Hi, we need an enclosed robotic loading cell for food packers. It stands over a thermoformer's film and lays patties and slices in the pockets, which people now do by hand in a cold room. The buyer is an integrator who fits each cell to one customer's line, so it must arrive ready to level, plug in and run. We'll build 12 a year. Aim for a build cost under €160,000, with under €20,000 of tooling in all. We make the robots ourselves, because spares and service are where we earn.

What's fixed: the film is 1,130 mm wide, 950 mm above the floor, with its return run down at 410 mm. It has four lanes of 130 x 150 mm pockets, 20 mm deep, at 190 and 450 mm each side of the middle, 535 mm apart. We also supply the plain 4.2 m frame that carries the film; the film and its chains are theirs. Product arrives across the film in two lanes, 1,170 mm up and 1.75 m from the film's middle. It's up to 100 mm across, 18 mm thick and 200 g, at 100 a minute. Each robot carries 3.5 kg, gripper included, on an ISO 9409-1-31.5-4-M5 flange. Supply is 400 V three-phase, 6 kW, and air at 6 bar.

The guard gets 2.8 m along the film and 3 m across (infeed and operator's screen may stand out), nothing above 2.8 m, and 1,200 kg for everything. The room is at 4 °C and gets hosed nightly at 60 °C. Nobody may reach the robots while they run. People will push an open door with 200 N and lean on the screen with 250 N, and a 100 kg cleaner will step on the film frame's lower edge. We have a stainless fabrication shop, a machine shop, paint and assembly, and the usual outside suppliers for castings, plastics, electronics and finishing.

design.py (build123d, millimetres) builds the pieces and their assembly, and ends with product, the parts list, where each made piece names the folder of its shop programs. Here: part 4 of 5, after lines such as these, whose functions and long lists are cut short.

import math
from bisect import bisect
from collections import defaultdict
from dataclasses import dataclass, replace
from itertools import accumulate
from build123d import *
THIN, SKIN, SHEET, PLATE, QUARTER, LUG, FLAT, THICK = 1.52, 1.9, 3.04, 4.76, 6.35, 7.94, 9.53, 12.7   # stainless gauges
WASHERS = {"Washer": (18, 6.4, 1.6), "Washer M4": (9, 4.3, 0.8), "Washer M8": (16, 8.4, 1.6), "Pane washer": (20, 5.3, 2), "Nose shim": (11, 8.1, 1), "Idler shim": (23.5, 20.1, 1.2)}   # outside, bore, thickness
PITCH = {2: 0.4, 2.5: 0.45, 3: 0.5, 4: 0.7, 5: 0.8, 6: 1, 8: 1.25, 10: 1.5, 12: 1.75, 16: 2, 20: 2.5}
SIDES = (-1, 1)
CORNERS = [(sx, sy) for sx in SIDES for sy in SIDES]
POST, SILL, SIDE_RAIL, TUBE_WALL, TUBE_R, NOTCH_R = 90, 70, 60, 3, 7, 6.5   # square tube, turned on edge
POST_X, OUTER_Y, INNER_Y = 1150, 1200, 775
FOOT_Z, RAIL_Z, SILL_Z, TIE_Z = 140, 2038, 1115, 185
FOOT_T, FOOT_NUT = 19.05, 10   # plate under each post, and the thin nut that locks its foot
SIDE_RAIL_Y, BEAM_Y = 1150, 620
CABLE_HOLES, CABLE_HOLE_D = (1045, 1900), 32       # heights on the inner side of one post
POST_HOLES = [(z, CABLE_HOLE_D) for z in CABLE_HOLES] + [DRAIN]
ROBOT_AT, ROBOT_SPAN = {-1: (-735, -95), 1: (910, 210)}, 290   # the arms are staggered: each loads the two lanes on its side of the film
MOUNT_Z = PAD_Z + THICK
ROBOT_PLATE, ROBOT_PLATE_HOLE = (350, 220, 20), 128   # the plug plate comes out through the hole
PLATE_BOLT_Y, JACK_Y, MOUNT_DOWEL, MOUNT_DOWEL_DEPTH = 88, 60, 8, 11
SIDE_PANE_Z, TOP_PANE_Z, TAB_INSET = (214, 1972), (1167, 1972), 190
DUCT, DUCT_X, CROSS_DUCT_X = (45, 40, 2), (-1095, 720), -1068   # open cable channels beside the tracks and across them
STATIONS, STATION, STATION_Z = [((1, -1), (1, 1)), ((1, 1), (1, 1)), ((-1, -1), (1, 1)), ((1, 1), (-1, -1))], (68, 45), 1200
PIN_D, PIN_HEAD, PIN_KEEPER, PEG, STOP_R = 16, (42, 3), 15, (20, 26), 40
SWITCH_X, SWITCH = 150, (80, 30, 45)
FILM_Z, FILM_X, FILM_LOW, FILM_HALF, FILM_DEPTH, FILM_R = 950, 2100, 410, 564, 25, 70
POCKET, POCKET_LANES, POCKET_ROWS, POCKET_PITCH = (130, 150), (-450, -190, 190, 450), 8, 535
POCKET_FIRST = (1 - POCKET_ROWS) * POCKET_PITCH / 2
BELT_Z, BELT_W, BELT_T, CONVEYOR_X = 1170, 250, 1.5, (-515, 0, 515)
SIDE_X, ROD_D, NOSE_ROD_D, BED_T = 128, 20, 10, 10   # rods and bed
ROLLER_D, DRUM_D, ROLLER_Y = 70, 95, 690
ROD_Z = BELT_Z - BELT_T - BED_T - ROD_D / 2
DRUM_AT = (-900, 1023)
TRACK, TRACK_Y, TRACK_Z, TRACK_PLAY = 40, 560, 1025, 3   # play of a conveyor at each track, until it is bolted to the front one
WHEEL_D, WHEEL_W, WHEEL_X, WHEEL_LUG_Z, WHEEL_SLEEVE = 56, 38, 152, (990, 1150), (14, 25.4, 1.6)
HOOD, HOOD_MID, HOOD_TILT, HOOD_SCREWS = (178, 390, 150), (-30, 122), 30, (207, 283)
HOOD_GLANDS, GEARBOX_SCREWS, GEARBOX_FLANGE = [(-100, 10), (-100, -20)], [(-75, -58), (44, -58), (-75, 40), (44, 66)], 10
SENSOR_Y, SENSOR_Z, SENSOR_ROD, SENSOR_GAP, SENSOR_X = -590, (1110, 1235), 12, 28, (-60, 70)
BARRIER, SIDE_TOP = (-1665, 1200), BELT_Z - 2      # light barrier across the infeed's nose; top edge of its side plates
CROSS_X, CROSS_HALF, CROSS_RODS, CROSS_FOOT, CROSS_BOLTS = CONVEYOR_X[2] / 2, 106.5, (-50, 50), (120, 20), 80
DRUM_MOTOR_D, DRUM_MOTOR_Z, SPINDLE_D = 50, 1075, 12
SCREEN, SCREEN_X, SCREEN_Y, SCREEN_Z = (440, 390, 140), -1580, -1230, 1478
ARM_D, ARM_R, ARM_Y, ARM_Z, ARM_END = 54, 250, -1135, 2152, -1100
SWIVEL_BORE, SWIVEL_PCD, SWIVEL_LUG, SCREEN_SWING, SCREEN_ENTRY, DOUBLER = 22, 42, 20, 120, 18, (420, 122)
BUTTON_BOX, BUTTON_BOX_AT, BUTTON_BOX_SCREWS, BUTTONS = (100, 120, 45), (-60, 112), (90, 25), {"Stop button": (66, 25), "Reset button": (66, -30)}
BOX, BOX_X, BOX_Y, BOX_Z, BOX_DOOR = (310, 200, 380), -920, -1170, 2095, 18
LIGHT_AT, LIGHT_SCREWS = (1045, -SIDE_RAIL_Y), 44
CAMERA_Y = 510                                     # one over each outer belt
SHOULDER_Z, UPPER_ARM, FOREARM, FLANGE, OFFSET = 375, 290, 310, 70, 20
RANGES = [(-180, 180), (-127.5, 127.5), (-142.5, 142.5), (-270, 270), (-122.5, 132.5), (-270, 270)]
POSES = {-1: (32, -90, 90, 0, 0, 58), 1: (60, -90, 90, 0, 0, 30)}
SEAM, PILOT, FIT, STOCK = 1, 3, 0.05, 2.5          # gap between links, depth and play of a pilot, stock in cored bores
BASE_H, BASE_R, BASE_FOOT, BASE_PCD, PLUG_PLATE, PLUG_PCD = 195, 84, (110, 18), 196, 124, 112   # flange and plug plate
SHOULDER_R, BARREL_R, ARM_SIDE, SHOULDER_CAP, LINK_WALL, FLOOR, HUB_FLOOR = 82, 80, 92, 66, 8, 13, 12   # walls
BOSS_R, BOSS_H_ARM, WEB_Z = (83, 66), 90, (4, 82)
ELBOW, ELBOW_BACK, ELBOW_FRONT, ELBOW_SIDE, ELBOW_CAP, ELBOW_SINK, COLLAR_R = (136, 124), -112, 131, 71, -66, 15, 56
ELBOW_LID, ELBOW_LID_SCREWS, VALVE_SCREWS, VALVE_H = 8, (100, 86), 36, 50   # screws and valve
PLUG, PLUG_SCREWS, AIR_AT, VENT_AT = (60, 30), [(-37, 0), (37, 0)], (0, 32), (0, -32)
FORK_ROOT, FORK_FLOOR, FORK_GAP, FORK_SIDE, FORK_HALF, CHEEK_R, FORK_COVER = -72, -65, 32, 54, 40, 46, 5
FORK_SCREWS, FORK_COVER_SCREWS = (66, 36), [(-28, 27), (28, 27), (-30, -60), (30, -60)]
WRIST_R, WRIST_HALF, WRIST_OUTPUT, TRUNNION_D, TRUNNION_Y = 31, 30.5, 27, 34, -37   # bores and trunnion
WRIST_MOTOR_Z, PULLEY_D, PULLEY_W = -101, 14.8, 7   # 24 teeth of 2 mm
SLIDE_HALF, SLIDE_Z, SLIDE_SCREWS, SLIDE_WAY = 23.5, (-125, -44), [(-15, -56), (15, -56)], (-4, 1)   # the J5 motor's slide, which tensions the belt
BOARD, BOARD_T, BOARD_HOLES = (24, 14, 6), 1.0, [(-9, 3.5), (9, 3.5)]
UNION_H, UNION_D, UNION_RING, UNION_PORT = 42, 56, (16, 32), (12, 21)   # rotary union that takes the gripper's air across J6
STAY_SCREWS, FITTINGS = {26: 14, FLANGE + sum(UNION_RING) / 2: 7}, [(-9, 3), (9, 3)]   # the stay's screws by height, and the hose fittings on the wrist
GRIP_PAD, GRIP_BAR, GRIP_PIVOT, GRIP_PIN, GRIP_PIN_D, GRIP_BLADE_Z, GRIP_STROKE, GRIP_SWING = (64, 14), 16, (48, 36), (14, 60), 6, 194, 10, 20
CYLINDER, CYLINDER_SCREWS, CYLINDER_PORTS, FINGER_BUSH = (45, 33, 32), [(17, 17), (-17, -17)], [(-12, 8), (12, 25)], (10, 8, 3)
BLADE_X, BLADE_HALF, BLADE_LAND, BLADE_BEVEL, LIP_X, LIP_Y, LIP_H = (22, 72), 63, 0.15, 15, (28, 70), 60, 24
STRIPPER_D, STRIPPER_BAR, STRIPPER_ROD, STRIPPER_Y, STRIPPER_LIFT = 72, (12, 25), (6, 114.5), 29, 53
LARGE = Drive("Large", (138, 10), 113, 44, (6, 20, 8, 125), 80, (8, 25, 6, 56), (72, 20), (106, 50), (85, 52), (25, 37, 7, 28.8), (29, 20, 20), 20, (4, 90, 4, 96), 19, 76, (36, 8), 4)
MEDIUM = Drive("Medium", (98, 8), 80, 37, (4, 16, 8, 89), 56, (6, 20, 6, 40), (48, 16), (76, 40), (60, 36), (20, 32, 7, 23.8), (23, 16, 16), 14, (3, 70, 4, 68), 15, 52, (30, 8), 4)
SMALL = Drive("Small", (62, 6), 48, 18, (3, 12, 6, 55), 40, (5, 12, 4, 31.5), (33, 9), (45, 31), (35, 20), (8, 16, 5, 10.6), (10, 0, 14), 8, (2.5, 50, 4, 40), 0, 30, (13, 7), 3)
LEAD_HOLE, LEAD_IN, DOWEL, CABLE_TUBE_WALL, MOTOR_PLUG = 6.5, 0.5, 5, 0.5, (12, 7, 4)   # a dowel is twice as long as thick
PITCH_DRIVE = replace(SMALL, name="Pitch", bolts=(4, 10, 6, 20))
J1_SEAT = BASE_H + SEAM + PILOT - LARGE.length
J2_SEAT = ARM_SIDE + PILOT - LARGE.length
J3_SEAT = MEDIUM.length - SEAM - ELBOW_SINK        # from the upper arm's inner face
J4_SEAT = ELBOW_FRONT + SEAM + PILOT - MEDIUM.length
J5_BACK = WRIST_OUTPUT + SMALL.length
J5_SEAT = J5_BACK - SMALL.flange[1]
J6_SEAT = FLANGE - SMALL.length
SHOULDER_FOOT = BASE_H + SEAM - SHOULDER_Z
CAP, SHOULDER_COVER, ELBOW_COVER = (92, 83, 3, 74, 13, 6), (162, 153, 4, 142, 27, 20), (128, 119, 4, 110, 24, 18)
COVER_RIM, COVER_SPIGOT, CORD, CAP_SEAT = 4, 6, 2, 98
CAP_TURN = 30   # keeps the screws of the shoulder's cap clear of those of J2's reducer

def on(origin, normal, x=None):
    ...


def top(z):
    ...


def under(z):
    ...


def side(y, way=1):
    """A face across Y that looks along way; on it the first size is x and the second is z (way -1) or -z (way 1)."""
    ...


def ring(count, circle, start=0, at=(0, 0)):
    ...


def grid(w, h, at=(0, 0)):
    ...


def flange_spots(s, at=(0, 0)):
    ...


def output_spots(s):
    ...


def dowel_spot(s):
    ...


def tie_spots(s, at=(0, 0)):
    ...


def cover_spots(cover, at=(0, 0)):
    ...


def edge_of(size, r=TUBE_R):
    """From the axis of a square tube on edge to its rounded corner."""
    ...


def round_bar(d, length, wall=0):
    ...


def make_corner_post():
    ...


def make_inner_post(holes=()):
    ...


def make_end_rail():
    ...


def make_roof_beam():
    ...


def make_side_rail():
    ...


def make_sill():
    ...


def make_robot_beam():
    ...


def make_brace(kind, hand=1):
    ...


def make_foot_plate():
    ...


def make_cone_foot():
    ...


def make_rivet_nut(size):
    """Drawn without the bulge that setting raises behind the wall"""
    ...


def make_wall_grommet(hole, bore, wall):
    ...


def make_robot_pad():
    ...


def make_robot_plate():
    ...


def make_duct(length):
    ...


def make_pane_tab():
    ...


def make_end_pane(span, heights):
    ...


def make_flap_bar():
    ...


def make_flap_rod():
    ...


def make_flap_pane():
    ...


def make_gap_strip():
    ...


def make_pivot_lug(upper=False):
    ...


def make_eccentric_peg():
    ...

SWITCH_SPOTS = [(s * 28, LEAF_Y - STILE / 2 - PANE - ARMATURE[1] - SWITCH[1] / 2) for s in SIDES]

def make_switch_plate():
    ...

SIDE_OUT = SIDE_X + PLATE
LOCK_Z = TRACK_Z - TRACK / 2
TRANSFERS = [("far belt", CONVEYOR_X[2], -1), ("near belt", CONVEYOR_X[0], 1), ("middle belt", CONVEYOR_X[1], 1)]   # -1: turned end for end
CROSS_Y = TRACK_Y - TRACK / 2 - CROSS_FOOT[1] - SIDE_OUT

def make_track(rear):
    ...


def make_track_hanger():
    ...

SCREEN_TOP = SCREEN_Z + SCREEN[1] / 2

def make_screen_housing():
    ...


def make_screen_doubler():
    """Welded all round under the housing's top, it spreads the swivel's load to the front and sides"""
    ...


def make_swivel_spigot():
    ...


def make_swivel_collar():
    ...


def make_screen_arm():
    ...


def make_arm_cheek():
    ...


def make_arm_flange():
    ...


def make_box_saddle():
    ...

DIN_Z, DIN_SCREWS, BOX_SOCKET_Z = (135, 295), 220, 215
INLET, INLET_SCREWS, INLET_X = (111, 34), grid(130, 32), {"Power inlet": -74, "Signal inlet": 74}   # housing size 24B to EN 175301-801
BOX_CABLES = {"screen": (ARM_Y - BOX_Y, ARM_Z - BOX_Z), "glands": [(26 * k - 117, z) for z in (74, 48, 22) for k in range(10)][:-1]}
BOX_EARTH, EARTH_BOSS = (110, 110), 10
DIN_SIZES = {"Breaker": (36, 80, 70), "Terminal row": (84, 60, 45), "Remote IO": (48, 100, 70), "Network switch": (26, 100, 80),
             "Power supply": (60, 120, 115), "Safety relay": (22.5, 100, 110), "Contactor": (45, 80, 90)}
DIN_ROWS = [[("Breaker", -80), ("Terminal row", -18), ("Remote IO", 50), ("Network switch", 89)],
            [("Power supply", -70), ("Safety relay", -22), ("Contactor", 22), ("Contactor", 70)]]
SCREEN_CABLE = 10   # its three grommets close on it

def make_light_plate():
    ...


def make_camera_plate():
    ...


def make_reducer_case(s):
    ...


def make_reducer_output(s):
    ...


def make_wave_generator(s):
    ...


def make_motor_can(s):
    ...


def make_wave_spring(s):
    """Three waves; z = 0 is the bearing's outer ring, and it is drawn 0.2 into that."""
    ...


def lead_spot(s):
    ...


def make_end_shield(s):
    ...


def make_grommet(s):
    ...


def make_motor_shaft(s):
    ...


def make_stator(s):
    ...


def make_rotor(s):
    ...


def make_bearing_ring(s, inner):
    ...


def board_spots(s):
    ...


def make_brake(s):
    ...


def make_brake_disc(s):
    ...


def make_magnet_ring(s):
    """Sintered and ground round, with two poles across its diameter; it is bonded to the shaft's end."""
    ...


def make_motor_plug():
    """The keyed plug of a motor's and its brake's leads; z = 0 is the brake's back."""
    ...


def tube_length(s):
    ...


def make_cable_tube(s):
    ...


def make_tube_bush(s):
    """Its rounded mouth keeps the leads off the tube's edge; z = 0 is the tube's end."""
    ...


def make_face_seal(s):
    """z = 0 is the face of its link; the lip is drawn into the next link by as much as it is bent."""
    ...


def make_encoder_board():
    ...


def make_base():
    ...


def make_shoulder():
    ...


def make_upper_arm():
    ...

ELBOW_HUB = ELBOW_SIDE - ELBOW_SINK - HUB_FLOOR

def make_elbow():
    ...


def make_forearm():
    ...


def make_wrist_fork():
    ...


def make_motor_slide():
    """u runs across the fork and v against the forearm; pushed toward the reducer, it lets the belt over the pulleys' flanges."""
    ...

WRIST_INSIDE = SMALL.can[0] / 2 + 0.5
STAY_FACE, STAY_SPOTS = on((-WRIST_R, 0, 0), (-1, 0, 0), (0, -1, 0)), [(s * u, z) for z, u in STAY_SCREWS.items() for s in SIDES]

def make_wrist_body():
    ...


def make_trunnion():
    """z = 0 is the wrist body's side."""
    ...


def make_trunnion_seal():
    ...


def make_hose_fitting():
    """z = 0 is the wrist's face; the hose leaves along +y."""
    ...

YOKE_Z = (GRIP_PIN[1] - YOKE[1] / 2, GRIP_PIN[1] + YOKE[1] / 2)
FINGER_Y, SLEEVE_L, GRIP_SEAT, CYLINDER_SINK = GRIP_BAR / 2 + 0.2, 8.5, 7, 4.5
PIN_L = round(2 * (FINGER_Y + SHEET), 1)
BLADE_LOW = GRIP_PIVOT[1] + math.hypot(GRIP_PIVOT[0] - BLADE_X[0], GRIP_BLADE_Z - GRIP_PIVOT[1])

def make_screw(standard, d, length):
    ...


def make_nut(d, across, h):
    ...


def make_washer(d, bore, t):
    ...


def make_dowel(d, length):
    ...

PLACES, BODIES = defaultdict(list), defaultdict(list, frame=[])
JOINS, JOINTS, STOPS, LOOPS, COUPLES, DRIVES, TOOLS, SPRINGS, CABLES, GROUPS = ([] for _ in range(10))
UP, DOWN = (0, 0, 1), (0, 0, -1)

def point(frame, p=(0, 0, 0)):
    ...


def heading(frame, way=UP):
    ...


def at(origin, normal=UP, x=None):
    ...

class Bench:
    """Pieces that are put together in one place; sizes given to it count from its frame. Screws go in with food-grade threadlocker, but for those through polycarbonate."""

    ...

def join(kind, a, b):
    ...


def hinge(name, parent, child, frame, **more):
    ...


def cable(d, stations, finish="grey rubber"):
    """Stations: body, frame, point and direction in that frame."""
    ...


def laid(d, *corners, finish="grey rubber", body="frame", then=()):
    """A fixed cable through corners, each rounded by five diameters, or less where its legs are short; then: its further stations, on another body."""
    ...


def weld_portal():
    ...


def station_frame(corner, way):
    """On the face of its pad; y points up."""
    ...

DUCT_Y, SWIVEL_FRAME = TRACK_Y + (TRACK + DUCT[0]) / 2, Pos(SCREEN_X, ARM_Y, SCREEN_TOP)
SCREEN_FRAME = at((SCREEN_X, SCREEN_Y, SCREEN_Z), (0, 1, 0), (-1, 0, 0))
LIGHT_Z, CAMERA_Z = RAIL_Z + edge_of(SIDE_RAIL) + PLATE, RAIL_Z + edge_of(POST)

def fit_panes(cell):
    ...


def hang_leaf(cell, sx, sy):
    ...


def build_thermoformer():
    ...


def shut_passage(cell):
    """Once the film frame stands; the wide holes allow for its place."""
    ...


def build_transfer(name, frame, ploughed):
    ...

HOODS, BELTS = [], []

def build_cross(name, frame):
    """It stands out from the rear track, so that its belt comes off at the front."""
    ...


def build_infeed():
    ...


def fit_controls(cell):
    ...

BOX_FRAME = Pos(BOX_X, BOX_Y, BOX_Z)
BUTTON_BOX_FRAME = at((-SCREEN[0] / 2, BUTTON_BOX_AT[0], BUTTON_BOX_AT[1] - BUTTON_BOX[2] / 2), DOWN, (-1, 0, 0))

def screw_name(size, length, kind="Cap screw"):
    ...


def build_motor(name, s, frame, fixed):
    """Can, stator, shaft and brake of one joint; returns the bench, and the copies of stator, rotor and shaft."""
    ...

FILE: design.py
def fit_encoder(b, name, s, shaft, frame=Location()):
    back = heading(frame, DOWN)
    b.screws(screw_name(*s.ties[:2]), under(s.back), tie_spots(s), frame)
    join("glue", b.put(f"{s.name} magnet ring", frame, back, 10, name + " rotor"), shaft)
    b.put("Encoder board", frame * at((0, s.board_r, s.board_z), DOWN, (-1, 0, 0)), back, 15)
    b.screws("Cap screw M2x5", under(s.board_z - BOARD_T), board_spots(s), frame)


def build_cartridge(name, s, frame, turned_frame, fixed, moving, ratio):
    b, motor, shaft = build_motor(name, s, frame, fixed)
    output = frame.inverse() * turned_frame
    kind = s.name + " reducer"
    reducer, generator = [(kind + " case", Location()), (kind + " output", output, moving)], [(s.name + " wave generator", Location(), name + " rotor")]
    if s.tube:   # a hollow unit's wave generator comes separately, so the dowel is pressed first, against a tubular anvil in the empty cup
        r = Bench(name + " reducer", frame, fixed)
        _, spline = r.unit(reducer, UP, 30)
        join("press", r.put("Dowel 5x10", output * Pos(*dowel_spot(s), s.length - DOWEL), UP, 10, moving), spline)
        wave, = b.unit(generator, UP, 30)
        b.take(r, UP, 30)
    else:   # the tool flange's dowel comes with the rotary union
        _, spline, wave = b.unit(reducer + generator, UP, 30)
    join("glue", wave, shaft)   # on a flat, with retaining compound
    fit_encoder(b, name, s, shaft)
    if s.tube:
        join("glue", tube := b.put(f"{s.name} cable tube", at((0, 0, s.length), (1, 0, 0), DOWN), UP, tube_length(s) + 2, moving), spline)
        for z, way in ((s.length, UP), (s.length - tube_length(s), DOWN)):
            join("press", b.put(f"{s.name} tube bush", at((0, 0, z), way), way, 10, moving), tube)
    COUPLES.append({"follows": name + " rotor", "drive": name, "ratio": -ratio, "between": [wave, spline], "unit": True})
    return b, motor, spline


def fit_cover(b, piece, frame, cover, body):
    lid, way = Bench(f"{piece} {len(PLACES[piece]) + 1}", frame, body), heading(frame)
    lid.put(piece)
    lid.put(piece + " seal", Pos(0, 0, -2.75), in_place="opened")   # stretched over the spigot
    b.take(lid, way, 30)
    b.screws("Countersunk screw M3x10", top(COVER_RIM), cover_spots(cover), frame, body)


# Rated and peak torque, speed and ratio of each axis
AXES = [(97, 280, 435, 50), (97, 280, 410, 50), (33, 73, 540, 50), (33, 73, 720, 50), (7, 18, 480, 100), (4, 9, 960, 50)]


def build_arm(sx):
    arm, q = "left" if sx < 0 else "right", POSES[sx]
    links = ["frame"] + [f"{arm} {link}" for link in ("shoulder", "upper arm", "elbow", "forearm", "wrist", "flange")]
    axes, motors = [f"{arm} J{k}" for k in range(1, 7)], []
    base = Pos(*ROBOT_AT[sx], MOUNT_Z) * Rot(180, 0, 0)
    shoulder = base * Rot(0, 0, q[0]) * Pos(0, 0, SHOULDER_Z)
    upper = shoulder * Rot(0, q[1], 0) * at((0, ARM_SIDE, 0), (0, 1, 0), UP)
    elbow = shoulder * Rot(0, q[1], 0) * Pos(0, OFFSET, UPPER_ARM) * Rot(0, q[2], 0)
    forearm = elbow * Rot(0, 0, q[3]) * Pos(0, 0, ELBOW_FRONT + SEAM)
    fork = elbow * Rot(0, 0, q[3]) * Pos(0, 0, FOREARM)
    wrist = fork * Rot(0, q[4], 0)
    flange = wrist * Pos(0, 0, FLANGE) * Rot(0, 0, q[5])
    seats = [base * Pos(0, 0, J1_SEAT), shoulder * side(J2_SEAT).location, upper * Pos(UPPER_ARM, 0, 0) * under(J3_SEAT).location, elbow * Pos(0, 0, J4_SEAT),
             fork * Pos(0, 0, WRIST_MOTOR_Z) * side(J5_SEAT).location, wrist * Pos(0, 0, J6_SEAT)]
    outputs = [shoulder * Pos(0, 0, J1_SEAT - SHOULDER_Z), upper * Pos(0, 0, PILOT - LARGE.length), elbow * side(ELBOW_SIDE - ELBOW_SINK + MEDIUM.length, -1).location,
               forearm * Pos(0, 0, PILOT - MEDIUM.length)]
    across = side(0).location
    for k, frame in enumerate((seats[0], seats[1], elbow * across, seats[3], fork * across, seats[5])):
        hinge(axes[k], links[k], links[k + 1], frame, range=[end - q[k] for end in RANGES[k]])

    b = Bench(arm + " arm")
    holder, mouths = b.put("Base", base), (BASE_H - J1_SEAT, ARM_SIDE - SEAM - J2_SEAT, J3_SEAT, ELBOW_FRONT - J4_SEAT)
    for k, (s, piece, frame, floor) in enumerate(((LARGE, "Shoulder", shoulder, FLOOR), (LARGE, "Upper arm", upper, FLOOR), (MEDIUM, "Elbow", elbow, HUB_FLOOR), (MEDIUM, "Forearm", forearm, HUB_FLOOR))):
        cartridge, motor, _ = build_cartridge(axes[k], s, seats[k], outputs[k], links[k], links[k + 1], AXES[k][3])
        motors.append(motor)
        b.take(cartridge, heading(seats[k]), 150)
        b.screws(screw_name(*s.ring[:2]), top(s.flange[1]), flange_spots(s), seats[k], links[k])
        join("press", b.put(f"{s.name} face seal", seats[k] * Pos(0, 0, mouths[k]), heading(seats[k]), 40, links[k]), holder)
        holder = b.put(piece, frame, heading(seats[k]), 40, links[k + 1])
        b.screws(screw_name(*s.bolts[:2]), top(s.length + floor), output_spots(s), outputs[k], links[k + 1])

    w = Bench(arm + " wrist unit", fork, links[4])
    cheeks = w.put("Wrist fork")
    for spot in ring(2, FORK_SCREWS[0]):
        join("press", w.put("Dowel 5x10", Pos(*spot, FORK_ROOT - DOWEL), DOWN, 10), cheeks)
    body = w.put("Wrist body", tilted := fork.inverse() * wrist, UP, 100, links[5])
    w.unit([("Hose fitting", tilted * Plane.YZ.offset(WRIST_R).location * Pos(*spot), links[5]) for spot in FITTINGS], heading(tilted, (1, 0, 0)), 20)
    s, back, spindle = PITCH_DRIVE, side(J5_BACK, -1).location, axes[4] + " input"
    _, spline, wave = w.unit([("Pitch reducer case", back), ("Pitch reducer output", tilted * back, links[5]), ("Pitch wave generator", back, spindle)], (0, 1, 0), 40)
    w.screws(screw_name(*s.ring[:2]), side(J5_BACK), flange_spots(s))
    w.screws(screw_name(*s.bolts[:2], "Countersunk screw"), side(WRIST_INSIDE, -1), output_spots(s), tilted, links[5])
    join("press", trunnion := w.put("Trunnion", tilted * side(-WRIST_HALF, -1).location, (0, -1, 0), 45, links[5]), body)
    join("press", w.put("Trunnion seal", side(-FORK_GAP, -1).location, (0, -1, 0), 30), cheeks)
    journal = side(TRUNNION_Y, -1).location
    join("press", w.unit([("Large bearing inner", journal, links[5]), ("Large bearing outer", journal)], (0, -1, 0), 30)[0], trunnion)
    can, motor, shaft = build_motor(axes[4], SMALL, seats[4], links[4])
    motors.append(motor)
    w.put("Motor slide", side(J5_SEAT).location, (0, 1, 0), 30)
    w.screws("Cap screw M4x12", side(J5_SEAT + PLATE), [(x, -z) for x, z in SLIDE_SCREWS], washer="Washer M4")
    w.take(can, (0, -1, 0), 30)
    fit_encoder(w, axes[4], SMALL, shaft, local := fork.inverse() * seats[4])
    pulleys = [w.put("Pulley", place, (0, 1, 0), 15, owner) for place, owner in ((local * Pos(0, 0, SMALL.shaft[2] - PULLEY_W), axes[4] + " rotor"), (back * Pos(0, 0, -1 - PULLEY_W), spindle))]
    join("glue", pulleys[0], shaft)
    join("glue", pulleys[1], wave)
    belt = w.put("Wrist belt", at((0, J5_BACK + 1 + PULLEY_W / 2, 0), (0, 1, 0), UP), in_place="wound")   # laid slack over the flanges; the slide is then drawn back to 25 N and clamped
    hinge(spindle, links[4], spindle, fork * across)
    COUPLES.extend([{"follows": spindle, "drive": axes[4], "ratio": -AXES[4][3], "between": [wave, spline], "unit": True},
                    {"follows": axes[4] + " rotor", "drive": spindle, "between": pulleys, "belt": belt}])
    for way in SIDES:
        plane = on((0, way * FORK_SIDE, 0), (0, way, 0), (-way, 0, 0))
        w.put("Fork cover", plane.location, (0, way, 0), 20)
        w.screws("Countersunk screw M3x10", plane.offset(FORK_COVER), FORK_COVER_SCREWS)
    b.take(w, heading(fork), 80)
    for s, pair in zip(SIDES, (grid(*FORK_SCREWS)[:2], grid(*FORK_SCREWS)[2:])):
        b.screws("Countersunk screw M4x16", top(FORK_FLOOR), pair, fork, links[4], [heading(fork, (s * 150, 0, 0))])
    cartridge, motor, tool = build_cartridge(axes[5], SMALL, seats[5], flange * Pos(0, 0, -SMALL.length), links[5], links[6], AXES[5][3])
    motors.append(motor)
    b.take(cartridge, heading(wrist), 70)
    b.screws(screw_name(*SMALL.ring[:2]), top(SMALL.flange[1]), flange_spots(SMALL), seats[5], links[5])

    fit_cover(b, "Cap", shoulder * Pos(0, 0, SHOULDER_CAP) * Rot(0, 0, CAP_TURN), CAP, links[1])
    fit_cover(b, "Shoulder cover", upper * Pos(0, 0, BOSS_H_ARM), SHOULDER_COVER, links[2])
    fit_cover(b, "Elbow cover", upper * Pos(UPPER_ARM, 0, BOSS_H_ARM), ELBOW_COVER, links[2])
    fit_cover(b, "Cap", elbow * side(ELBOW_CAP, -1).location, CAP, links[3])
    # The machined faces of elbow lid, plug plate, fork and fork covers, and both flanges of each wrist reducer, are closed with flange sealant, which is not drawn
    lid = Bench(arm + " elbow lid", elbow * under(ELBOW_BACK).location, links[3])
    lid.put("Elbow lid")
    lid.put("Valve", under(0).location, DOWN, 30)
    lid.screws("Cap screw M3x20", under(-16), ring(2, VALVE_SCREWS))
    b.take(lid, heading(lid.frame), 70)
    b.screws("Countersunk screw M4x16", top(ELBOW_LID), grid(*ELBOW_LID_SCREWS), lid.frame, links[3])
    plug = Bench(arm + " plug plate", base * under(5).location)
    plug.put("Plug plate")
    plug.put("Socket", Pos(0, 0, PLATE), UP, 30)
    plug.screws("Cap screw M4x10", top(PLATE + 4), PLUG_SCREWS)
    plug.put("Air union", Pos(*AIR_AT, PLATE), UP, 20)
    plug.put("Breather", Pos(*VENT_AT, PLATE), UP, 20)
    b.take(plug, UP, 40)
    b.screws("Countersunk screw M4x12", top(PLATE), ring(4, PLUG_PCD), plug.frame)
    for axis, motor, (rated, peak, speed, _) in zip(axes, motors, AXES):
        DRIVES.append({"joint": axis, "by": motor, "rated": rated, "peak": peak, "speed": speed, "brake": True})
    wire_arm(links, seats, [base, shoulder, upper, elbow, forearm, fork, wrist, flange])
    return b, (arm, wrist, flange, *links[5:])


def fit_gripper(cell, arm, wrist, flange, wrist_link, link):
    """It goes on once the arm hangs in the cell."""
    b, u, slide, sprung, t = Bench("", flange * Pos(0, 0, UNION_H), link), Bench("", wrist, wrist_link), arm + " grip", arm + " stripper", GRIP_PAD[1]
    b.steps = u.steps = cell.steps
    union = Bench(arm + " union", flange, link)
    rotor, _ = union.unit([("Union rotor", Location()), ("Union ring", flange.inverse() * wrist * Pos(0, 0, FLANGE), wrist_link)], UP, 30)
    for z, way in ((1 - DOWEL, DOWN), (UNION_H - DOWEL, UP)):   # each is pressed to its hole's floor on the bench, with the rotor's other face on the anvil
        join("press", union.put("Dowel 5x10", Pos(*dowel_spot(SMALL), z), way, 10), rotor)
    u.take(union, UP, 30)
    u.put("Union stay", STAY_FACE.location, [(-5, 0, 0), (0, 0, 150)])
    u.screws("Button screw M4x8", STAY_FACE.offset(THIN), STAY_SPOTS)
    body = b.put("Gripper body", way=UP, travel=30)
    b.screws("Cap screw M5x55", top(GRIP_SEAT), output_spots(SMALL))
    cylinder = b.unit([("Cylinder", Pos(0, 0, t)), ("Piston", Pos(0, 0, t), slide)], UP, 40)
    b.screws("Cap screw M4x40", top(t + CYLINDER[1] - CYLINDER_SINK), CYLINDER_SCREWS)
    b.put("Yoke", at((0, 0, GRIP_PIN[1]), (0, -1, 0), (1, 0, 0)), UP, 30, slide)
    JOINTS.append({"name": slide, "type": "slide", "on": link, "moves": slide, "at": point(b.frame, (0, 0, t)), "axis": heading(flange), "range": [0, GRIP_STROKE]})
    DRIVES.append({"joint": slide, "by": cylinder, "rated": 410, "peak": 480, "speed": 100})   # at 6 bar it shuts with 410 N, 44 N at each blade, and opens with 480

    s, guide, foot = Bench(sprung, b.frame, sprung), YOKE_Z[1] + STRIPPER_BAR[1], YOKE_Z[1] + STRIPPER_ROD[1]
    pad, rods = s.put("Stripper", Pos(0, 0, foot)), ring(2, 2 * STRIPPER_Y, 90)
    for spot in rods:
        s.put("Stripper rod", at((*spot, YOKE_Z[1]), (1, 0, 0), UP), DOWN, 20, weld=[pad])
        spring = s.put("Stripper spring", Pos(*spot, guide), DOWN, STRIPPER_ROD[1] + 5, slide)
        SPRINGS.append({"copy": spring, "from": [slide, point(b.frame, (*spot, guide))], "to": [sprung, point(b.frame, (*spot, foot))]})
    bar = s.put("Stripper bar", Pos(0, 0, YOKE_Z[1]) * Rot(0, 0, 90), DOWN, 30, slide)
    heads = s.screws("Button screw M4x8", under(YOKE_Z[1]), rods, washer="Washer M4")
    b.take(s, UP, 60)
    b.screws("Cap screw M5x55", top(guide), [(0, 0)], body=slide, then=[(0, 0, 100)])
    JOINTS.append({"name": sprung, "type": "slide", "on": slide, "moves": sprung, "at": point(b.frame, (0, 0, guide)), "axis": heading(flange), "range": [-STRIPPER_LIFT, 0]})
    STOPS.extend([{"joint": sprung, "at": 0, "between": [f"Washer M4-{len(PLACES['Washer M4'])}", bar]}, {"joint": sprung, "at": -STRIPPER_LIFT, "between": [heads[0], body]}])

    for k in (0, 1):
        name, turn = f"{arm} finger {k + 1}", Rot(0, 0, 180 * k)
        f, faces = Bench(name, b.frame * turn, name), [side(FINGER_Y + SHEET, -1).location, side(-FINGER_Y, -1).location]
        pin = f.put("Finger pin", at((GRIP_PIN[0], -PIN_L / 2, GRIP_PIN[1]), (1, 0, 0), (0, 1, 0)))
        fingers = [f.put("Finger", face, (0, way, 0), 20, weld=[pin]) for face, way in zip(faces, (1, -1))]
        blade = f.put("Blade", under(GRIP_BLADE_Z).location, UP, 20, weld=fingers)
        for y in (LIP_Y + THIN, -LIP_Y):
            f.put("Blade lip", side(y, -1).location * Pos(0, GRIP_BLADE_Z - THIN), DOWN, 20, weld=[blade])
        for face, finger, way in zip(faces, fingers, (1, -1)):
            join("press", f.put("Finger bush", face * Pos(*GRIP_PIVOT, (SHEET - FINGER_BUSH[2]) / 2), (0, way, 0), 10), finger)
        b.take(f, (1 - 2 * k, 0, 0), 70)
        for way in SIDES:
            pivot = turn * at((GRIP_PIVOT[0], way * GRIP_BAR / 2, GRIP_PIVOT[1]), (0, way, 0))
            b.put("Finger sleeve", pivot, heading(pivot), 15)
            b.screws("Button screw M5x16", top(SLEEVE_L), [(0, 0)], pivot)
        hinge(name, link, name, b.frame * pivot, range=[0, GRIP_SWING])
        LOOPS.append({"between": [slide, name], "type": "slot", "along": heading(f.frame, (1, 0, 0)), "at": point(f.frame, (GRIP_PIN[0], 0, GRIP_PIN[1])), "axis": heading(f.frame, (0, 1, 0))})
    TOOLS.append({"on": body, "at": point(b.frame, (0, 0, GRIP_BLADE_Z - 15)), "payload_kg": 3.5})

    for (y, z), (x, port) in zip(FITTINGS, CYLINDER_PORTS):   # 4 mm hoses: from the wrist to the union's ring, and from its rotor to the cylinder
        way, out = math.copysign(1, y), -CYLINDER[0] / 2 - 8
        cable(4, [(wrist_link, wrist, p, heads) for p, heads in (((WRIST_R + 7, y, z + 9), UP), ((WRIST_R + 8, way * 17, 34), (-0.2, way * 0.3, 1)), ((29, way * 22, 58), (-0.7, 0, 1)),
                                                               ((UNION_PORT[0], way * UNION_PORT[1], FLANGE + UNION_RING[0]), UP))], "blue plastic")
        cable(4, [(link, b.frame, p, heads) for p, heads in (((x / 2, -19, -5), (0, -1, 0)), ((x, out - 16, (t + port - 5) / 2), UP), ((x, out, t + port), (0, 1, 0)))], "blue plastic")


# The strands of an arm's harness, those that go furthest first: diameter and place in the bundle. They are twisted ETFE cores without a jacket, greased,
# and lie loose in the cable tubes, of which they fill a quarter; a slack loop in the elbow takes J4's twist
STRANDS = dict(zip(["air", "J6 motor", "J5 motor", "J4 motor", "J6 brake", "J6 encoder", "J5 brake", "J5 encoder", "J4 brake", "J4 encoder", "valve"]
                   + [f"J{k} {role}" for k in (3, 2, 1) for role in ("motor", "brake", "encoder")],
                   zip([3] + [2.5] * 3 + [1.6] * 7 + [3, 1.6, 1.6] * 3, ring(4, 3.9) + ring(7, 8.3, 20) + ring(9, 12.8))))
FLAT_PLACES = [0, 2.8, -7.9, 5.4, -2.4, -4.1, -5.8, 7.5, -10, 9.2, -11.7, 11.6, 14, -13.4]   # where the bundle lies side by side
STRAND_FINISH = {"motor": "orange rubber", "brake": "black rubber", "encoder": "grey rubber"}


def wire_arm(links, seats, frames):
    (base, shoulder, upper, elbow, forearm, fork, wrist, flange), x, y = frames, (1, 0, 0), (0, 1, 0)
    lane, valve = -(J5_BACK + FORK_SIDE) / 2, ELBOW_BACK + VALVE_H
    # Link, frame, point, way, the bundle's cross direction, and whether the strands lie flat side by side
    trunk = [(0, base, (0, 0, 21 - PLATE), UP, x, 0), (0, base, (0, 0, J1_SEAT + LARGE.back - 12), UP, x, 0), (1, shoulder, (0, 0, SHOULDER_FOOT + 20), UP, x, 0),
             (1, shoulder, (0, -58, -60), UP, x, 0), (1, shoulder, (0, -60, -24), UP, x, 0), (1, shoulder, (0, J2_SEAT + LARGE.back - 12, 0), y, x, 0),
             (2, upper, (0, 0, 20), UP, y, 0), (2, upper, (30, 0, 50), x, y, 0), (2, upper, (UPPER_ARM - 70, 0, 54), x, y, 1), (2, upper, (UPPER_ARM - 44, 0, 80), UP, y, 1),
             (2, upper, (UPPER_ARM - 18, 0, 103), x, y, 1), (2, upper, (UPPER_ARM, 0, 94), DOWN, y, 0), (3, elbow, (0, ELBOW_HUB - 4, 0), (0, -1, 0), x, 0),
             (3, elbow, (0, 20, -24), DOWN, x, 0), (3, elbow, (0, -6, -50), (0, -1, 0), x, 0), (3, elbow, (0, -32, -24), UP, x, 0), (3, elbow, (0, -16, 0), (0, 1, 1), x, 0),
             (3, elbow, (0, 0, J4_SEAT + MEDIUM.back - 12), UP, x, 0), (4, forearm, (0, 0, 17), UP, x, 0), (4, fork, (0, -36, WRIST_MOTOR_Z - 30), UP, x, 0),
             (4, fork, (0, lane, FORK_ROOT - 8), UP, x, 1), (4, fork, (0, lane, -14), UP, x, 1), (5, wrist, (0, -39, -3), y, x, 1), (5, wrist, (0, -27, -3), y, x, 1)]

    def strand(name, first, last):
        flat = (dict(zip(STRANDS, FLAT_PLACES)).get(name), 0)
        return [(links[k], frame, point(at(p, way, cross), flat if spread else STRANDS[name][1]), way) for k, frame, p, way, cross, spread in trunk[first:last]]

    # For each axis: its cartridge, the stations of the trunk that its strands share, and their ways from there
    branches = [(LARGE, 1, [], []), (LARGE, 4, [((16, -56, 8), UP)], []), (MEDIUM, 10, [((UPPER_ARM - 18, 18, 98), x)], [((UPPER_ARM - 18, -16, 99), x)]),
                (MEDIUM, 13, [((10, -4, 0), (0, -1, 0))], []), (SMALL, 20, [((0, -34, WRIST_MOTOR_Z - 6), UP)], []), (SMALL, 24, [], [((11, -12, -8), y), ((9, 5, -8), y)])]
    for k, ((s, shared, to_motor, to_board), seat_frame, frame) in enumerate(zip(branches, seats, (base, shoulder, upper, elbow, fork, wrist))):
        lead = lambda u, z=s.back - MOTOR_PLUG[2]: [(u, lead_spot(s)[1], z)]
        cable(4.5, [(links[k], seat_frame, *lead(0, z), UP) for z in (s.back + 2, 2.5 - s.can[1])], STRAND_FINISH["motor"])   # the winding's own tail, with its thermal protector
        plug = [(0, s.board_r + BOARD[1] - 4, s.board_z - BOARD_T - 1)]
        for role, ways, last in (("motor", to_motor, lead(-0.9)), ("brake", to_motor, lead(1.5)), ("encoder", to_board, plug)):
            name = f"J{k + 1} {role}"
            cable(STRANDS[name][0], strand(name, 0, shared) + [(links[k], frame, *way) for way in ways] + [(links[k], seat_frame, p, UP) for p in last], STRAND_FINISH[role])
    cable(STRANDS["valve"][0], strand("valve", 0, 13) + [(links[3], elbow, (-7, 0, valve), DOWN)], "black rubber")
    air, hose = STRANDS["air"][0], "blue plastic"
    cable(air, [("frame", base, (*(AIR_AT[0], -AIR_AT[1]), 17 - PLATE), UP)] + strand("air", 1, 13) + [(links[3], elbow, (0, 0, valve), DOWN)], hose)
    for (v, z), place in zip(FITTINGS, ("air", "J4 motor")):   # beyond the valve the second hose takes the place that J4's motor has left
        cable(air, [(links[3], elbow, (7, v / 2, valve), UP)] + strand(place, 17, 24) + [(links[5], wrist, (6, v - 2, -7), (1, 0.6, 0)), (links[5], wrist, (19, v, z), x),
                   (links[5], wrist, (WRIST_R - 5, v, z), x)], hose)


def terminal(row, k, way, u=0, out=0):
    """A point on the top (way 1) or the underside of a module in the roof box."""
    piece, x = DIN_ROWS[row][k]
    return BOX_X + x + u, BOX_Y + BOX[1] - 50 - out, BOX_Z + DIN_Z[row] + way * DIN_SIZES[piece][1] / 2


def wire_box():
    """Links between the inlets and the modules"""
    def link(d, a, b, z):
        laid(d, a, (*a[:2], BOX_Z + z), (*b[:2], BOX_Z + z), b)

    for (piece, x), ends in zip(INLET_X.items(), ([terminal(0, 1, 1, -20)], [terminal(0, 3, 1, 6), terminal(1, 1, -1, 5, -12)])):
        for k, end in enumerate(ends):
            start = (BOX_X + x - 30 * k, BOX_Y + BOX[1] - 16, BOX_Z + BOX_SOCKET_Z)
            laid(8 if piece == "Power inlet" else 6, start, (start[0], end[1], start[2]), (end[0], end[1], start[2]), end)
    link(5, terminal(0, 1, 1, -34, 8), terminal(0, 0, 1, 8, 8), 200)
    link(5, terminal(0, 0, 1, -8, 16), terminal(1, 0, -1, -8, 16), 210)
    link(5, terminal(0, 1, 1, -26, 8), terminal(1, 0, -1, 15, 8), 205)
    for k, u in ((1, -8), (2, 8), (3, 20)):
        link(5, terminal(0, 1, 1, u, 8), terminal(1, k, -1, 0, 8), 235 - 6 * k)
    link(4, terminal(0, 1, 1, 34), terminal(0, 2, 1, -12), 202)
    link(4, terminal(0, 1, 1, 28, -10), terminal(0, 3, 1, -6, -10), 206)
    link(4, terminal(0, 2, 1, 12, 12), terminal(0, 3, 1, 0, 12), 200)

def wire_cell():
    """Cables leave the back of the roof box, keep to the frame's inner sides, and go down inside one post and on in the ducts"""
    glands, back, roof, over = list(BOX_CABLES["glands"]), BOX_Y + BOX[1], RAIL_Z + edge_of(POST) + 7, TRACK_Z + 25
    terminals, io, switch = 1, 2, 3

    def from_box(d, module, out, *corners, finish="grey rubber"):
        x, z = glands.pop(0 if module == terminals else -1)
        end = terminal(0, module, -1, x * DIN_SIZES[DIN_ROWS[0][module][0]][0] / BOX[0])
        laid(d, end, (*end[:2], BOX_Z + z), (BOX_X + x, back - 14, BOX_Z + z), (BOX_X + x, out, BOX_Z + z), *corners, finish=finish)

    def along_rail(k, sy):
        """From behind the box to the lane of cable k beside a side rail; returns the corners and the lane."""
        lane = sy * (SIDE_RAIL_Y - 48 - 5 * k)
        ways = [(BOX_X + 200, back + 40, RAIL_Z + 10), (BOX_X + 240, lane, RAIL_Z + 10)] if sy < 0 else [(75 - POST_X + 3 * k, back + 140, roof), (75 - POST_X + 3 * k, lane, roof), (200 - POST_X, lane, RAIL_Z + 10)]
        return ways, lane

    beside, dip, motors, encoders = SIDE_OUT + 12, DRUM_AT[1] - 90, [], []
    for hood in HOODS:
        for leads, gland, run, end in zip((motors, encoders), HOOD_GLANDS, (73, 95), (135, 255)):
            last = [point(hood, p) for p in ((*gland, -55), (*gland, run), (gland[0], end - 25, run), (HOOD_MID[0] - 55, end, 73))]
            x, y, z = last[0]
            leads.append([(x, math.copysign(DUCT_Y, y), over)] + ([(x, y, over)] if z > over else [(x, -680, over), (x, -680, dip), (x, y, dip)]) + last)
    eyes = [[point(belt, p) for p in ((-165 - 5 * k, SENSOR_Y, SENSOR_Z[1] + 60 + 5 * k), (x, SENSOR_Y, SENSOR_Z[1] + 60 + 5 * k), (x, SENSOR_Y, SENSOR_Z[1] + SENSOR_ROD / 2 + SHEET + 34))]
            for belt in BELTS for k, x in enumerate(SENSOR_X)]
    eyes.append([(beside, -DUCT_Y, over), (beside, -700, over), (beside, -700, dip), (beside, -1050, dip), (beside, -1050, ROD_Z - 15), (beside, BARRIER[0] + 70, ROD_Z - 15),
                 (beside + 50, *BARRIER), (SIDE_OUT + 34, *BARRIER)])
    drums = [[(x, DUCT_Y, DRUM_MOTOR_Z), (x, CROSS_Y + SIDE_OUT + 8, DRUM_MOTOR_Z)] for x in (-CROSS_X, CROSS_X)]
    leads = [(6.5, terminals, way) for way in motors] + [(4, terminals, way) for way in drums] + [(4, io, way) for way in encoders + eyes]
    post, filled = at((-POST_X, -INNER_Y, 0), UP, (1, 1, 0)), {-1: 0, 1: 0}
    for (d, module, last), (u, v) in zip(leads, ring(4, 9.6, 45) + ring(13, 20.4)):
        x, sy = last[0][0], int(math.copysign(1, last[0][1]))
        across, up = 9 * (filled[sy] % 4) - 13.5, DUCT[2] + 4 + 8 * (filled[sy] // 4)
        filled[sy] += 1
        lane, level, entry, leave = sy * DUCT_Y + across, TRACK_Z - TRACK + up, CABLE_HOLES[1] + v, CABLE_HOLES[0] + v
        down = [point(post, (w, u, z)) for w, z in ((115 - v, roof + 20), (115 - v, entry), (-v, entry), (v, leave), (85, leave))]
        cross = [(CROSS_DUCT_X + across, y, TRACK_Z + up) for y in (-DUCT_Y - 40, DUCT_Y + 30)] if sy > 0 else []
        from_box(d, module, back + 70, *down, *cross, (CROSS_DUCT_X + 90, lane, over), (CROSS_DUCT_X + 160, lane, level), (x, lane, level), *last)
    for k, (sx, sy) in enumerate(CORNERS):
        (ways, lane), x, under_rail = along_rail(k, sy), sx * SWITCH_X, RAIL_Z - edge_of(SIDE_RAIL) - 4
        from_box(4, terminals, back + 40, *ways, (x, lane, RAIL_Z + 10), (x, lane, under_rail), (x, sy * (SWITCH_SPOTS[0][1] - SWITCH[1] / 2), under_rail))
    for k, ((sx, sy), (nx, ny)) in enumerate(STATIONS, 4):
        (ways, lane), edge, z = along_rail(k, sy), (sx * POST_X + nx * 70, sy * OUTER_Y + ny * 5), roof + 10 if nx == sx else RAIL_Z - 55
        last = [point(station_frame((sx, sy), (nx, ny)), (u, v, STATION[1] - 8)) for u, v in ((60, 40), (60, 0), (11, 0))]
        from_box(4, terminals, back + 40, *ways, (sx * (POST_X - 160), lane, RAIL_Z + 10), (sx * (POST_X - 100), lane, z), (*edge, z), (*edge, STATION_Z + 140), *last)
    lane = 72 - SIDE_RAIL_Y
    from_box(5, io, back + 50, (BOX_X + 200, back + 50, RAIL_Z + 20), (BOX_X + 260, lane, RAIL_Z + 20), (LIGHT_AT[0], lane, RAIL_Z + 20), (LIGHT_AT[0], lane, LIGHT_Z + 20), (LIGHT_AT[0], LIGHT_AT[1] + 13, LIGHT_Z + 20))
    for k, x in enumerate(CONVEYOR_X[::2]):
        lane, y = 100 - POST_X - 8 * k, CAMERA_Y - 110 - 8 * k
        from_box(5, switch, back + 100, (lane, back + 200, roof), (lane, y, roof), (x, y, roof), (x, y, CAMERA_Z - 45), (x, CAMERA_Y - 33, CAMERA_Z - 45))
    (x, y, z), end = point(BOX_FRAME, (*BOX_EARTH, EARTH_BOSS + 5)), terminal(0, terminals, -1, 38, 8)
    laid(3, end, (*end[:2], z + 25), (x, end[1] + 15, z), (x, y + 20, z), finish="green rubber")   # earth of the box
    stud = point(PLACES["Earth stud"][1], (0, 20, 3.5))
    from_box(4, terminals, back + 60, (stud[0], back + 60, stud[2]), stud, finish="green rubber")   # earth of the frame
    end, depth = terminal(0, terminals, -1, -32, 6), ARM_Y - SCREEN_Y
    bend = [(SCREEN_X + ARM_R + u, ARM_Y, ARM_Z - ARM_R + v) for u, v in ring(16, 2 * ARM_R)[4:9]]
    laid(SCREEN_CABLE, end, (*end[:2], ARM_Z), (BOX_X - 110, ARM_Y, ARM_Z), *bend, (SCREEN_X, ARM_Y, SCREEN_TOP + 200),
         then=[("screen", SCREEN_FRAME, (0, 0, depth), (0, -1, 0)), ("screen", SCREEN_FRAME, (0, -40, 50), DOWN)])
    for spot in BUTTONS.values():
        box, lane = SCREEN_FRAME * BUTTON_BOX_FRAME, math.copysign(2.2, spot[1])
        inside = [point(box, (u, v, -BUTTON_BOX[2] / 2)) for u, v in ((-60, lane), (35, lane), spot)]
        laid(4, *[point(SCREEN_FRAME, (-80, BUTTON_BOX_AT[0] + spot[1] / 2, z)) for z in (50, BUTTON_BOX_AT[1])], *inside, point(box, (*spot, -14)), body="screen")


def build_cell():
    cell = Bench("cell")
    cell.take(weld_portal(), UP)
    fit_panes(cell)
    for sx in SIDES:
        (x, y), plane = ROBOT_AT[sx], on((*ROBOT_AT[sx], MOUNT_Z), UP, (1, 0, 0))
        mount = Bench(f"robot plate {len(PLACES['Robot plate']) + 1}", plane.location)
        plate = mount.put("Robot plate")
        for spot in ring(2, BASE_PCD, 90):
            join("press", mount.put("Dowel 8x20", Pos(*spot, -10), DOWN, 20), plate)
        cell.take(mount, UP)
        cell.screws("Bolt M8x30", plane.offset(30), grid(ROBOT_SPAN, 2 * JACK_Y))   # jack screws
        cell.screws("Bolt M12x30", plane.offset(ROBOT_PLATE[2]), grid(ROBOT_SPAN, 2 * PLATE_BOLT_Y))
        arm, tool = build_arm(sx)
        cell.take(arm, [(0, 0, -180), (sx * 150 - x, 0, 0), (0, -1800 - y, 0)])
        cell.screws("Bolt M12x35", plane.offset(ROBOT_PLATE[2]), ring(4, BASE_PCD, 45))
        fit_gripper(cell, *tool)
    for name, x, way in TRANSFERS:
        cell.take(build_transfer(name, Pos(x, -TRACK_PLAY, 0) * Rot(0, 0, 90 - 90 * way), not x), [(-x, 0, 0)] * bool(x) + [(0, 0, 45), (0, way * 2200, 0)])
        cell.screws("Bolt M6x20", side(TRACK / 2 + LUG - TRACK_Y), ring(2, 2 * WHEEL_X, at=(x, -LOCK_Z)))
    for sx, name in zip(SIDES, ("left cross belt", "right cross belt")):
        cell.take(build_cross(name, Pos(sx * CROSS_X, CROSS_Y, 0) * Rot(0, 0, 90)), [(0, -600, 0), (0, 0, 310), (0, -1800, 0)])
        cell.screws("Bolt M6x35", side(CROSS_Y + SIDE_X, -1), ring(2, CROSS_BOLTS, at=(sx * CROSS_X, LOCK_Z)))
    cell.take(build_thermoformer(), (-1, 0, 0), 3600)
    shut_passage(cell)
    cell.take(build_infeed(), (0, -1, 0), 700)
    fit_controls(cell)
    for sx, sy in CORNERS:
        hang_leaf(cell, sx, sy)
    wire_box()
    wire_cell()
    return GROUPS + cell.steps


def reach(sx, x, y, z):
    """Joint values that hold the gripper upright over x, y, with its jaws along the film and its blades skimming z."""
    dx, dy, down = x - ROBOT_AT[sx][0], y - ROBOT_AT[sx][1], MOUNT_Z - SHOULDER_Z - z - FLANGE - UNION_H - BLADE_LOW
    out = math.sqrt(dx * dx + dy * dy - OFFSET ** 2)
    bend = math.acos((out * out + down * down - UPPER_ARM ** 2 - FOREARM ** 2) / (2 * UPPER_ARM * FOREARM))
    lift = -math.atan2(out, down) - math.atan2(FOREARM * math.sin(bend), UPPER_ARM + FOREARM * math.cos(bend))
    swing = (math.degrees(math.atan2(-dy, dx) - math.atan2(OFFSET, -out)) + 180) % 360 - 180
    values = (swing, math.degrees(lift), math.degrees(bend), 0, -math.degrees(lift + bend), -swing)
    return {f"{'left' if sx < 0 else 'right'} J{k + 1}": round(v - q, 2) for k, (v, q) in enumerate(zip(values, POSES[sx]))}


def show():
    picks, row, clear = {-1: (CONVEYOR_X[0], -330), 1: (CONVEYOR_X[2], 60)}, POCKET_FIRST + 5 * POCKET_PITCH, BELT_Z + 45
    both = lambda spots, z: {**reach(-1, *spots[-1], z), **reach(1, *spots[1], z)}
    joints = lambda *values: {f"{arm} J{k}": v for arm in ("left", "right") for k, v in enumerate(values, 1)}
    grip = lambda mm: {"left grip": mm, "right grip": mm}
    runs = [("infeed", -1, DRUM_D), ("middle belt", -1, ROLLER_D), ("left cross belt", -1, DRUM_MOTOR_D), ("right cross belt", 1, DRUM_MOTOR_D),
            ("near belt", 1, ROLLER_D), ("far belt", -1, ROLLER_D)]
    belts = lambda run: {name + " drive": round(math.degrees(way * run / (d / 2))) for name, way, d in runs}
    raised = joints(0, -26, 26, 90, 0, -90)
    moves = [(raised, 0.5)]
    for k, lane in enumerate(POCKET_LANES[:1:-1]):
        pockets = {sx: (sx * row, sx * lane) for sx in SIDES}
        half_way = both({sx: [(a + b) / 2 for a, b in zip(picks[sx], pockets[sx])] for sx in SIDES}, clear + 15)
        above, between = both(pockets, clear), both(pockets, (clear + FILM_Z) / 2)
        moves += [({**both(picks, clear), **grip(GRIP_STROKE), **belts(400 * k + 200)}, 0.6), (both(picks, BELT_Z + 0.2), 0.2), (grip(0), 0.15), (both(picks, clear), 0.2),
                  ({**half_way, **belts(400 * k + 300)}, 0.25), ({**above, **belts(400 * k + 400)}, 0.25), (between, 0.2), (both(pockets, FILM_Z + 1), 0.2),
                  (grip(GRIP_STROKE), 0.15), (between, 0.2), (above, 0.2)] + [(half_way, 0.25)] * (k == 0)
    moves += [({**raised, **grip(0)}, 0.5), (joints(0, 0, 0, 0, 0, 0), 0.5)]
    return [{"move": move, "seconds": seconds} for move, seconds in moves]


# ================================================================ parts list
STAINLESS, ALUMINIUM, CASTING, STEEL, ACETAL = "stainless steel 304", "aluminium 6061-T6", "aluminium A356", "steel C45", "acetal (POM)"
GREY = "#737976 paint"
REDUCERS = {LARGE: "strain wave reducer size 32, ratio 50, hollow, with crossed-roller bearing and lip seal",
            MEDIUM: "strain wave reducer size 20, ratio 50, hollow, with crossed-roller bearing and lip seal",
            SMALL: "flat strain wave reducer size 14, ratio 50, stainless, with crossed-roller bearing and lip seal",
            PITCH_DRIVE: "flat strain wave reducer size 14, ratio 100, stainless, with input shaft, crossed-roller bearing and lip seal"}
MOTORS = {LARGE: "frameless servo motor 85 x 26, 325 V 900 W 2.6 N m, to 4500 rpm, with thermal protector",
          MEDIUM: "frameless servo motor 60 x 25, 325 V 450 W 1.1 N m, to 6000 rpm, with thermal protector",
          SMALL: "frameless servo motor 35 x 16, 325 V 160 W 0.2 N m, to 8000 rpm, with thermal protector"}
BRAKES = {LARGE: "spring-applied brake 24 V 12 W 4 N m", MEDIUM: "spring-applied brake 24 V 8 W 1.5 N m", SMALL: "spring-applied brake 24 V 4 W 0.3 N m"}
MAGNET_RINGS = {s: f"encoder magnet ring {s.magnet[0]} x {s.stub} x {s.magnet[1]}, sintered NdFeB N48SH, diametric, nickel-plated" for s in MOTORS}
GEARMOTOR, AIR_CYLINDER = "flanged geared motor 400 V 250 W, 120 rpm, hollow shaft 14, with encoder", "compact air cylinder 32 x 10, double-acting"
ROTARY_UNION, SWIVEL = "two-passage rotary air union for a tool flange 31.5, 10 bar, 300 rpm", "sealed friction swivel for a 54 tube, 5 N m torque hinge with end stops"
F6802, F6804 = "flanged ball bearing F6802-2RS 15 x 24 x 5, stainless", "flanged ball bearing F6804-2RS 20 x 32 x 7, stainless"   # sealed, with food-grade grease
DRUM_MOTOR = "sealed drum motor 24 V 35 W with built-in driver, 150 rpm, 50 x 254 with crowned rubber lagging"
PANEL_PC, STACK_LIGHT, WALL_BOX = "panel PC 15.6 inch 24 V 45 W", "LED stack light 24 V 3 W", "steel wall box 310 x 380 x 200 with hinged door and lock"


def made(name, material=STAINLESS, finish="stainless steel"):
    return {name: {"folder": name.lower().replace(" ", "_"), "material": material, "finish": finish}}


def bought(name, grams, finish, threads=None, **more):
    return {"bought": name, "grams": grams, "finish": finish, **({"threads": threads} if threads else {}), **more}


def tapped(plane, spots, d, depth, pitch=None):
    return [{"male": False, "d": d, "pitch": pitch or PITCH[d], "from": point(plane.location, p), "to": point(plane.location, (*p, -depth))} for p in spots]


def threaded(d, z0, z1, pitch=None):
    return [{"male": True, "d": d, "pitch": pitch or PITCH[d], "from": [0, 0, z0], "to": [0, 0, z1]}]


def placed(name, piece):
    return [place * piece for place in PLACES[name]]


if __name__ == "__main__":
    order = build_cell()
    assembly = Compound(children=[
        *placed("Roof beam", make_roof_beam()),  # Roof beam
        *placed("Robot beam", make_robot_beam()),  # Robot beam
        *placed("Robot pad", make_robot_pad()),  # Robot pad
        *placed("Dowel 8x20", make_dowel(MOUNT_DOWEL, 20)),  # Dowel 8x20
        *placed("End rail", make_end_rail()),  # End rail
        *placed("Side rail", make_side_rail()),  # Side rail
        *placed("Cable post", make_inner_post(POST_HOLES)),  # Cable post
        *placed("Sill", make_sill()),  # Sill
        *placed("Inner post", make_inner_post()),  # Inner post
        *placed("Corner post", make_corner_post()),  # Corner post
        *placed("End brace left", make_brace("End", 1)),  # End brace left
        *placed("Skew brace left", make_brace("Skew", 1)),  # Skew brace left
        *placed("Long brace left", make_brace("Long", 1)),  # Long brace left
        *placed("Tie", make_brace("Tie")),  # Tie
        *placed("Foot plate", make_foot_plate()),  # Foot plate
        *placed("Pivot lug", make_pivot_lug()),  # Pivot lug
        *placed("Upper lug", make_pivot_lug(True)),  # Upper lug
        *placed("Stop peg", round_bar(*PEG)),  # Stop peg
        *placed("Eccentric peg", make_eccentric_peg()),  # Eccentric peg
        *placed("Cap screw M10x35", make_screw("ISO4762", 10, 35)),  # Cap screw M10x35
        *placed("Gap strip", make_gap_strip()),  # Gap strip
        *placed("Switch plate", make_switch_plate()),  # Switch plate
        *placed("Pane tab", make_pane_tab()),  # Pane tab
        *placed("End brace right", make_brace("End", -1)),  # End brace right
        *placed("Skew brace right", make_brace("Skew", -1)),  # Skew brace right
        *placed("Long brace right", make_brace("Long", -1)),  # Long brace right
        *placed("Track hanger", make_track_hanger()),  # Track hanger
        *placed("Front track", make_track(False)),  # Front track
        *placed("Rivet nut M6", make_rivet_nut(6)),  # Rivet nut M6
        *placed("Rear track", make_track(True)),  # Rear track
        *placed("Side duct", make_duct(DUCT_X[1] - DUCT_X[0])),  # Side duct
        *placed("Cross duct", make_duct(2 * TRACK_Y + TRACK)),  # Cross duct
        *placed("Flap bar", make_flap_bar()),  # Flap bar
        *placed("Flap rod", make_flap_rod()),  # Flap rod
        *placed("Box saddle", make_box_saddle()),  # Box saddle
        *placed("Light plate", make_light_plate()),  # Light plate
        *placed("Camera plate", make_camera_plate()),  # Camera plate
        *placed("Arm cheek", make_arm_cheek()),  # Arm cheek
        *placed("Arm flange", make_arm_flange()),  # Arm flange
        *placed("Screen arm", make_screen_arm()),  # Screen arm
        *placed("Arm grommet", make_wall_grommet(CABLE_HOLE_D, SCREEN_CABLE, LUG)),  # Arm grommet
        *placed("Swivel spigot", make_swivel_spigot()),  # Swivel spigot
        *placed("Swivel collar", make_swivel_collar()),  # Swivel collar
        *placed("Screen housing", make_screen_housing()),  # Screen housing
        *placed("Screen doubler", make_screen_doubler()),  # Screen doubler
        *placed("Screen grommet", make_wall_grommet(SCREEN_ENTRY, SCREEN_CABLE, SKIN + QUARTER)),  # Screen grommet
        *placed("Cap screw M5x20", make_screw("ISO4762", 5, 20)),  # Cap screw M5x20
        *placed("Post grommet", make_wall_grommet(CABLE_HOLE_D, 25, TUBE_WALL)),  # Post grommet
        *placed("Cone foot", make_cone_foot()),  # Cone foot
        *placed("Lock nut M20", make_nut(20, 30, FOOT_NUT)),  # Lock nut M20
        *placed("Side pane", make_end_pane(OUTER_Y - INNER_Y, SIDE_PANE_Z)),  # Side pane
        *placed("Pane washer", make_washer(*WASHERS["Pane washer"])),  # Pane washer
        *placed("Button screw M5x10", make_screw("ISO7380", 5, 10)),  # Button screw M5x10
        *placed("Top pane", make_end_pane(2 * INNER_Y, TOP_PANE_Z)),  # Top pane
        *placed("Flap pane", make_flap_pane()),  # Flap pane
        *placed("Button screw M5x12", make_screw("ISO7380", 5, 12)),  # Button screw M5x12
        *placed("Robot plate", make_robot_plate()),  # Robot plate
        *placed("Bolt M8x30", make_screw("ISO4017", 8, 30)),  # Bolt M8x30
        *placed("Bolt M12x30", make_screw("ISO4017", 12, 30)),  # Bolt M12x30
        *placed("Base", make_base()),  # Base
        *placed("Large motor shaft", make_motor_shaft(LARGE)),  # Large motor shaft
        *placed("Large rotor", make_rotor(LARGE)),  # Large rotor
        *placed("Large bearing inner", make_bearing_ring(LARGE, True)),  # Large bearing inner
        *placed("Large bearing outer", make_bearing_ring(LARGE, False)),  # Large bearing outer
        *placed("Large motor can", make_motor_can(LARGE)),  # Large motor can
        *placed("Large wave spring", make_wave_spring(LARGE)),  # Large wave spring
        *placed("Large stator", make_stator(LARGE)),  # Large stator
        *placed("Large end shield", make_end_shield(LARGE)),  # Large end shield
        *placed("Large grommet", make_grommet(LARGE)),  # Large grommet
        *placed("Large brake", make_brake(LARGE)),  # Large brake
        *placed("Large brake disc", make_brake_disc(LARGE)),  # Large brake disc
        *placed("Motor plug", make_motor_plug()),  # Motor plug
        *placed("Large reducer case", make_reducer_case(LARGE)),  # Large reducer case
        *placed("Large reducer output", make_reducer_output(LARGE)),  # Large reducer output
        *placed("Large wave generator", make_wave_generator(LARGE)),  # Large wave generator
        *placed("Dowel 5x10", make_dowel(DOWEL, 2 * DOWEL)),  # Dowel 5x10
        *placed("Cap screw M4x90", make_screw("ISO4762", 4, 90)),  # Cap screw M4x90
        *placed("Large magnet ring", make_magnet_ring(LARGE)),  # Large magnet ring
        *placed("Encoder board", make_encoder_board()),  # Encoder board
        *placed("Cap screw M2x5", make_screw("ISO4762", 2, 5)),  # Cap screw M2x5
        *placed("Large cable tube", make_cable_tube(LARGE)),  # Large cable tube
        *placed("Large tube bush", make_tube_bush(LARGE)),  # Large tube bush
        *placed("Large face seal", make_face_seal(LARGE)),  # Large face seal
        *placed("Cap screw M6x20", make_screw("ISO4762", 6, 20)),  # Cap screw M6x20
        *placed("Shoulder", make_shoulder()),  # Shoulder
        *placed("Cap screw M8x25", make_screw("ISO4762", 8, 25)),  # Cap screw M8x25
        *placed("Upper arm", make_upper_arm()),  # Upper arm
        *placed("Medium motor shaft", make_motor_shaft(MEDIUM)),  # Medium motor shaft
        *placed("Medium rotor", make_rotor(MEDIUM)),  # Medium rotor
        *placed("Medium bearing inner", make_bearing_ring(MEDIUM, True)),  # Medium bearing inner
        *placed("Medium bearing outer", make_bearing_ring(MEDIUM, False)),  # Medium bearing outer
        *placed("Medium motor can", make_motor_can(MEDIUM)),  # Medium motor can
        *placed("Medium wave spring", make_wave_spring(MEDIUM)),  # Medium wave spring
        *placed("Medium stator", make_stator(MEDIUM)),  # Medium stator
        *placed("Medium end shield", make_end_shield(MEDIUM)),  # Medium end shield
        *placed("Medium grommet", make_grommet(MEDIUM)),  # Medium grommet
        *placed("Medium brake", make_brake(MEDIUM)),  # Medium brake
        *placed("Medium brake disc", make_brake_disc(MEDIUM)),  # Medium brake disc
        *placed("Medium reducer case", make_reducer_case(MEDIUM)),  # Medium reducer case
        *placed("Medium reducer output", make_reducer_output(MEDIUM)),  # Medium reducer output
        *placed("Medium wave generator", make_wave_generator(MEDIUM)),  # Medium wave generator
        *placed("Cap screw M3x70", make_screw("ISO4762", 3, 70)),  # Cap screw M3x70
        *placed("Medium magnet ring", make_magnet_ring(MEDIUM)),  # Medium magnet ring
        *placed("Medium cable tube", make_cable_tube(MEDIUM)),  # Medium cable tube
        *placed("Medium tube bush", make_tube_bush(MEDIUM)),  # Medium tube bush
        *placed("Medium face seal", make_face_seal(MEDIUM)),  # Medium face seal
        *placed("Cap screw M4x16", make_screw("ISO4762", 4, 16)),  # Cap screw M4x16
        *placed("Elbow", make_elbow()),  # Elbow
        *placed("Forearm", make_forearm()),  # Forearm
        *placed("Wrist fork", make_wrist_fork()),  # Wrist fork
        *placed("Wrist body", make_wrist_body()),  # Wrist body
        *placed("Hose fitting", make_hose_fitting()),  # Hose fitting
        *placed("Pitch reducer case", make_reducer_case(PITCH_DRIVE)),  # Pitch reducer case
        *placed("Pitch reducer output", make_reducer_output(PITCH_DRIVE)),  # Pitch reducer output
        *placed("Pitch wave generator", make_wave_generator(PITCH_DRIVE)),  # Pitch wave generator
        *placed("Cap screw M3x12", make_screw("ISO4762", 3, 12)),  # Cap screw M3x12
        *placed("Countersunk screw M4x10", make_screw("ISO10642", 4, 10)),  # Countersunk screw M4x10
        *placed("Trunnion", make_trunnion()),  # Trunnion
        *placed("Trunnion seal", make_trunnion_seal()),  # Trunnion seal
        *placed("Motor slide", make_motor_slide()),  # Motor slide
        *placed("Washer M4", make_washer(*WASHERS["Washer M4"])),  # Washer M4
        *placed("Cap screw M4x12", make_screw("ISO4762", 4, 12)),  # Cap screw M4x12
        *placed("Small motor shaft", make_motor_shaft(SMALL)),  # Small motor shaft
        *placed("Small rotor", make_rotor(SMALL)),  # Small rotor
        *placed("Small bearing inner", make_bearing_ring(SMALL, True)),  # Small bearing inner
        *placed("Small bearing outer", make_bearing_ring(SMALL, False)),  # Small bearing outer
        *placed("Small motor can", make_motor_can(SMALL)),  # Small motor can
        *placed("Small wave spring", make_wave_spring(SMALL)),  # Small wave spring
        *placed("Small stator", make_stator(SMALL)),  # Small stator
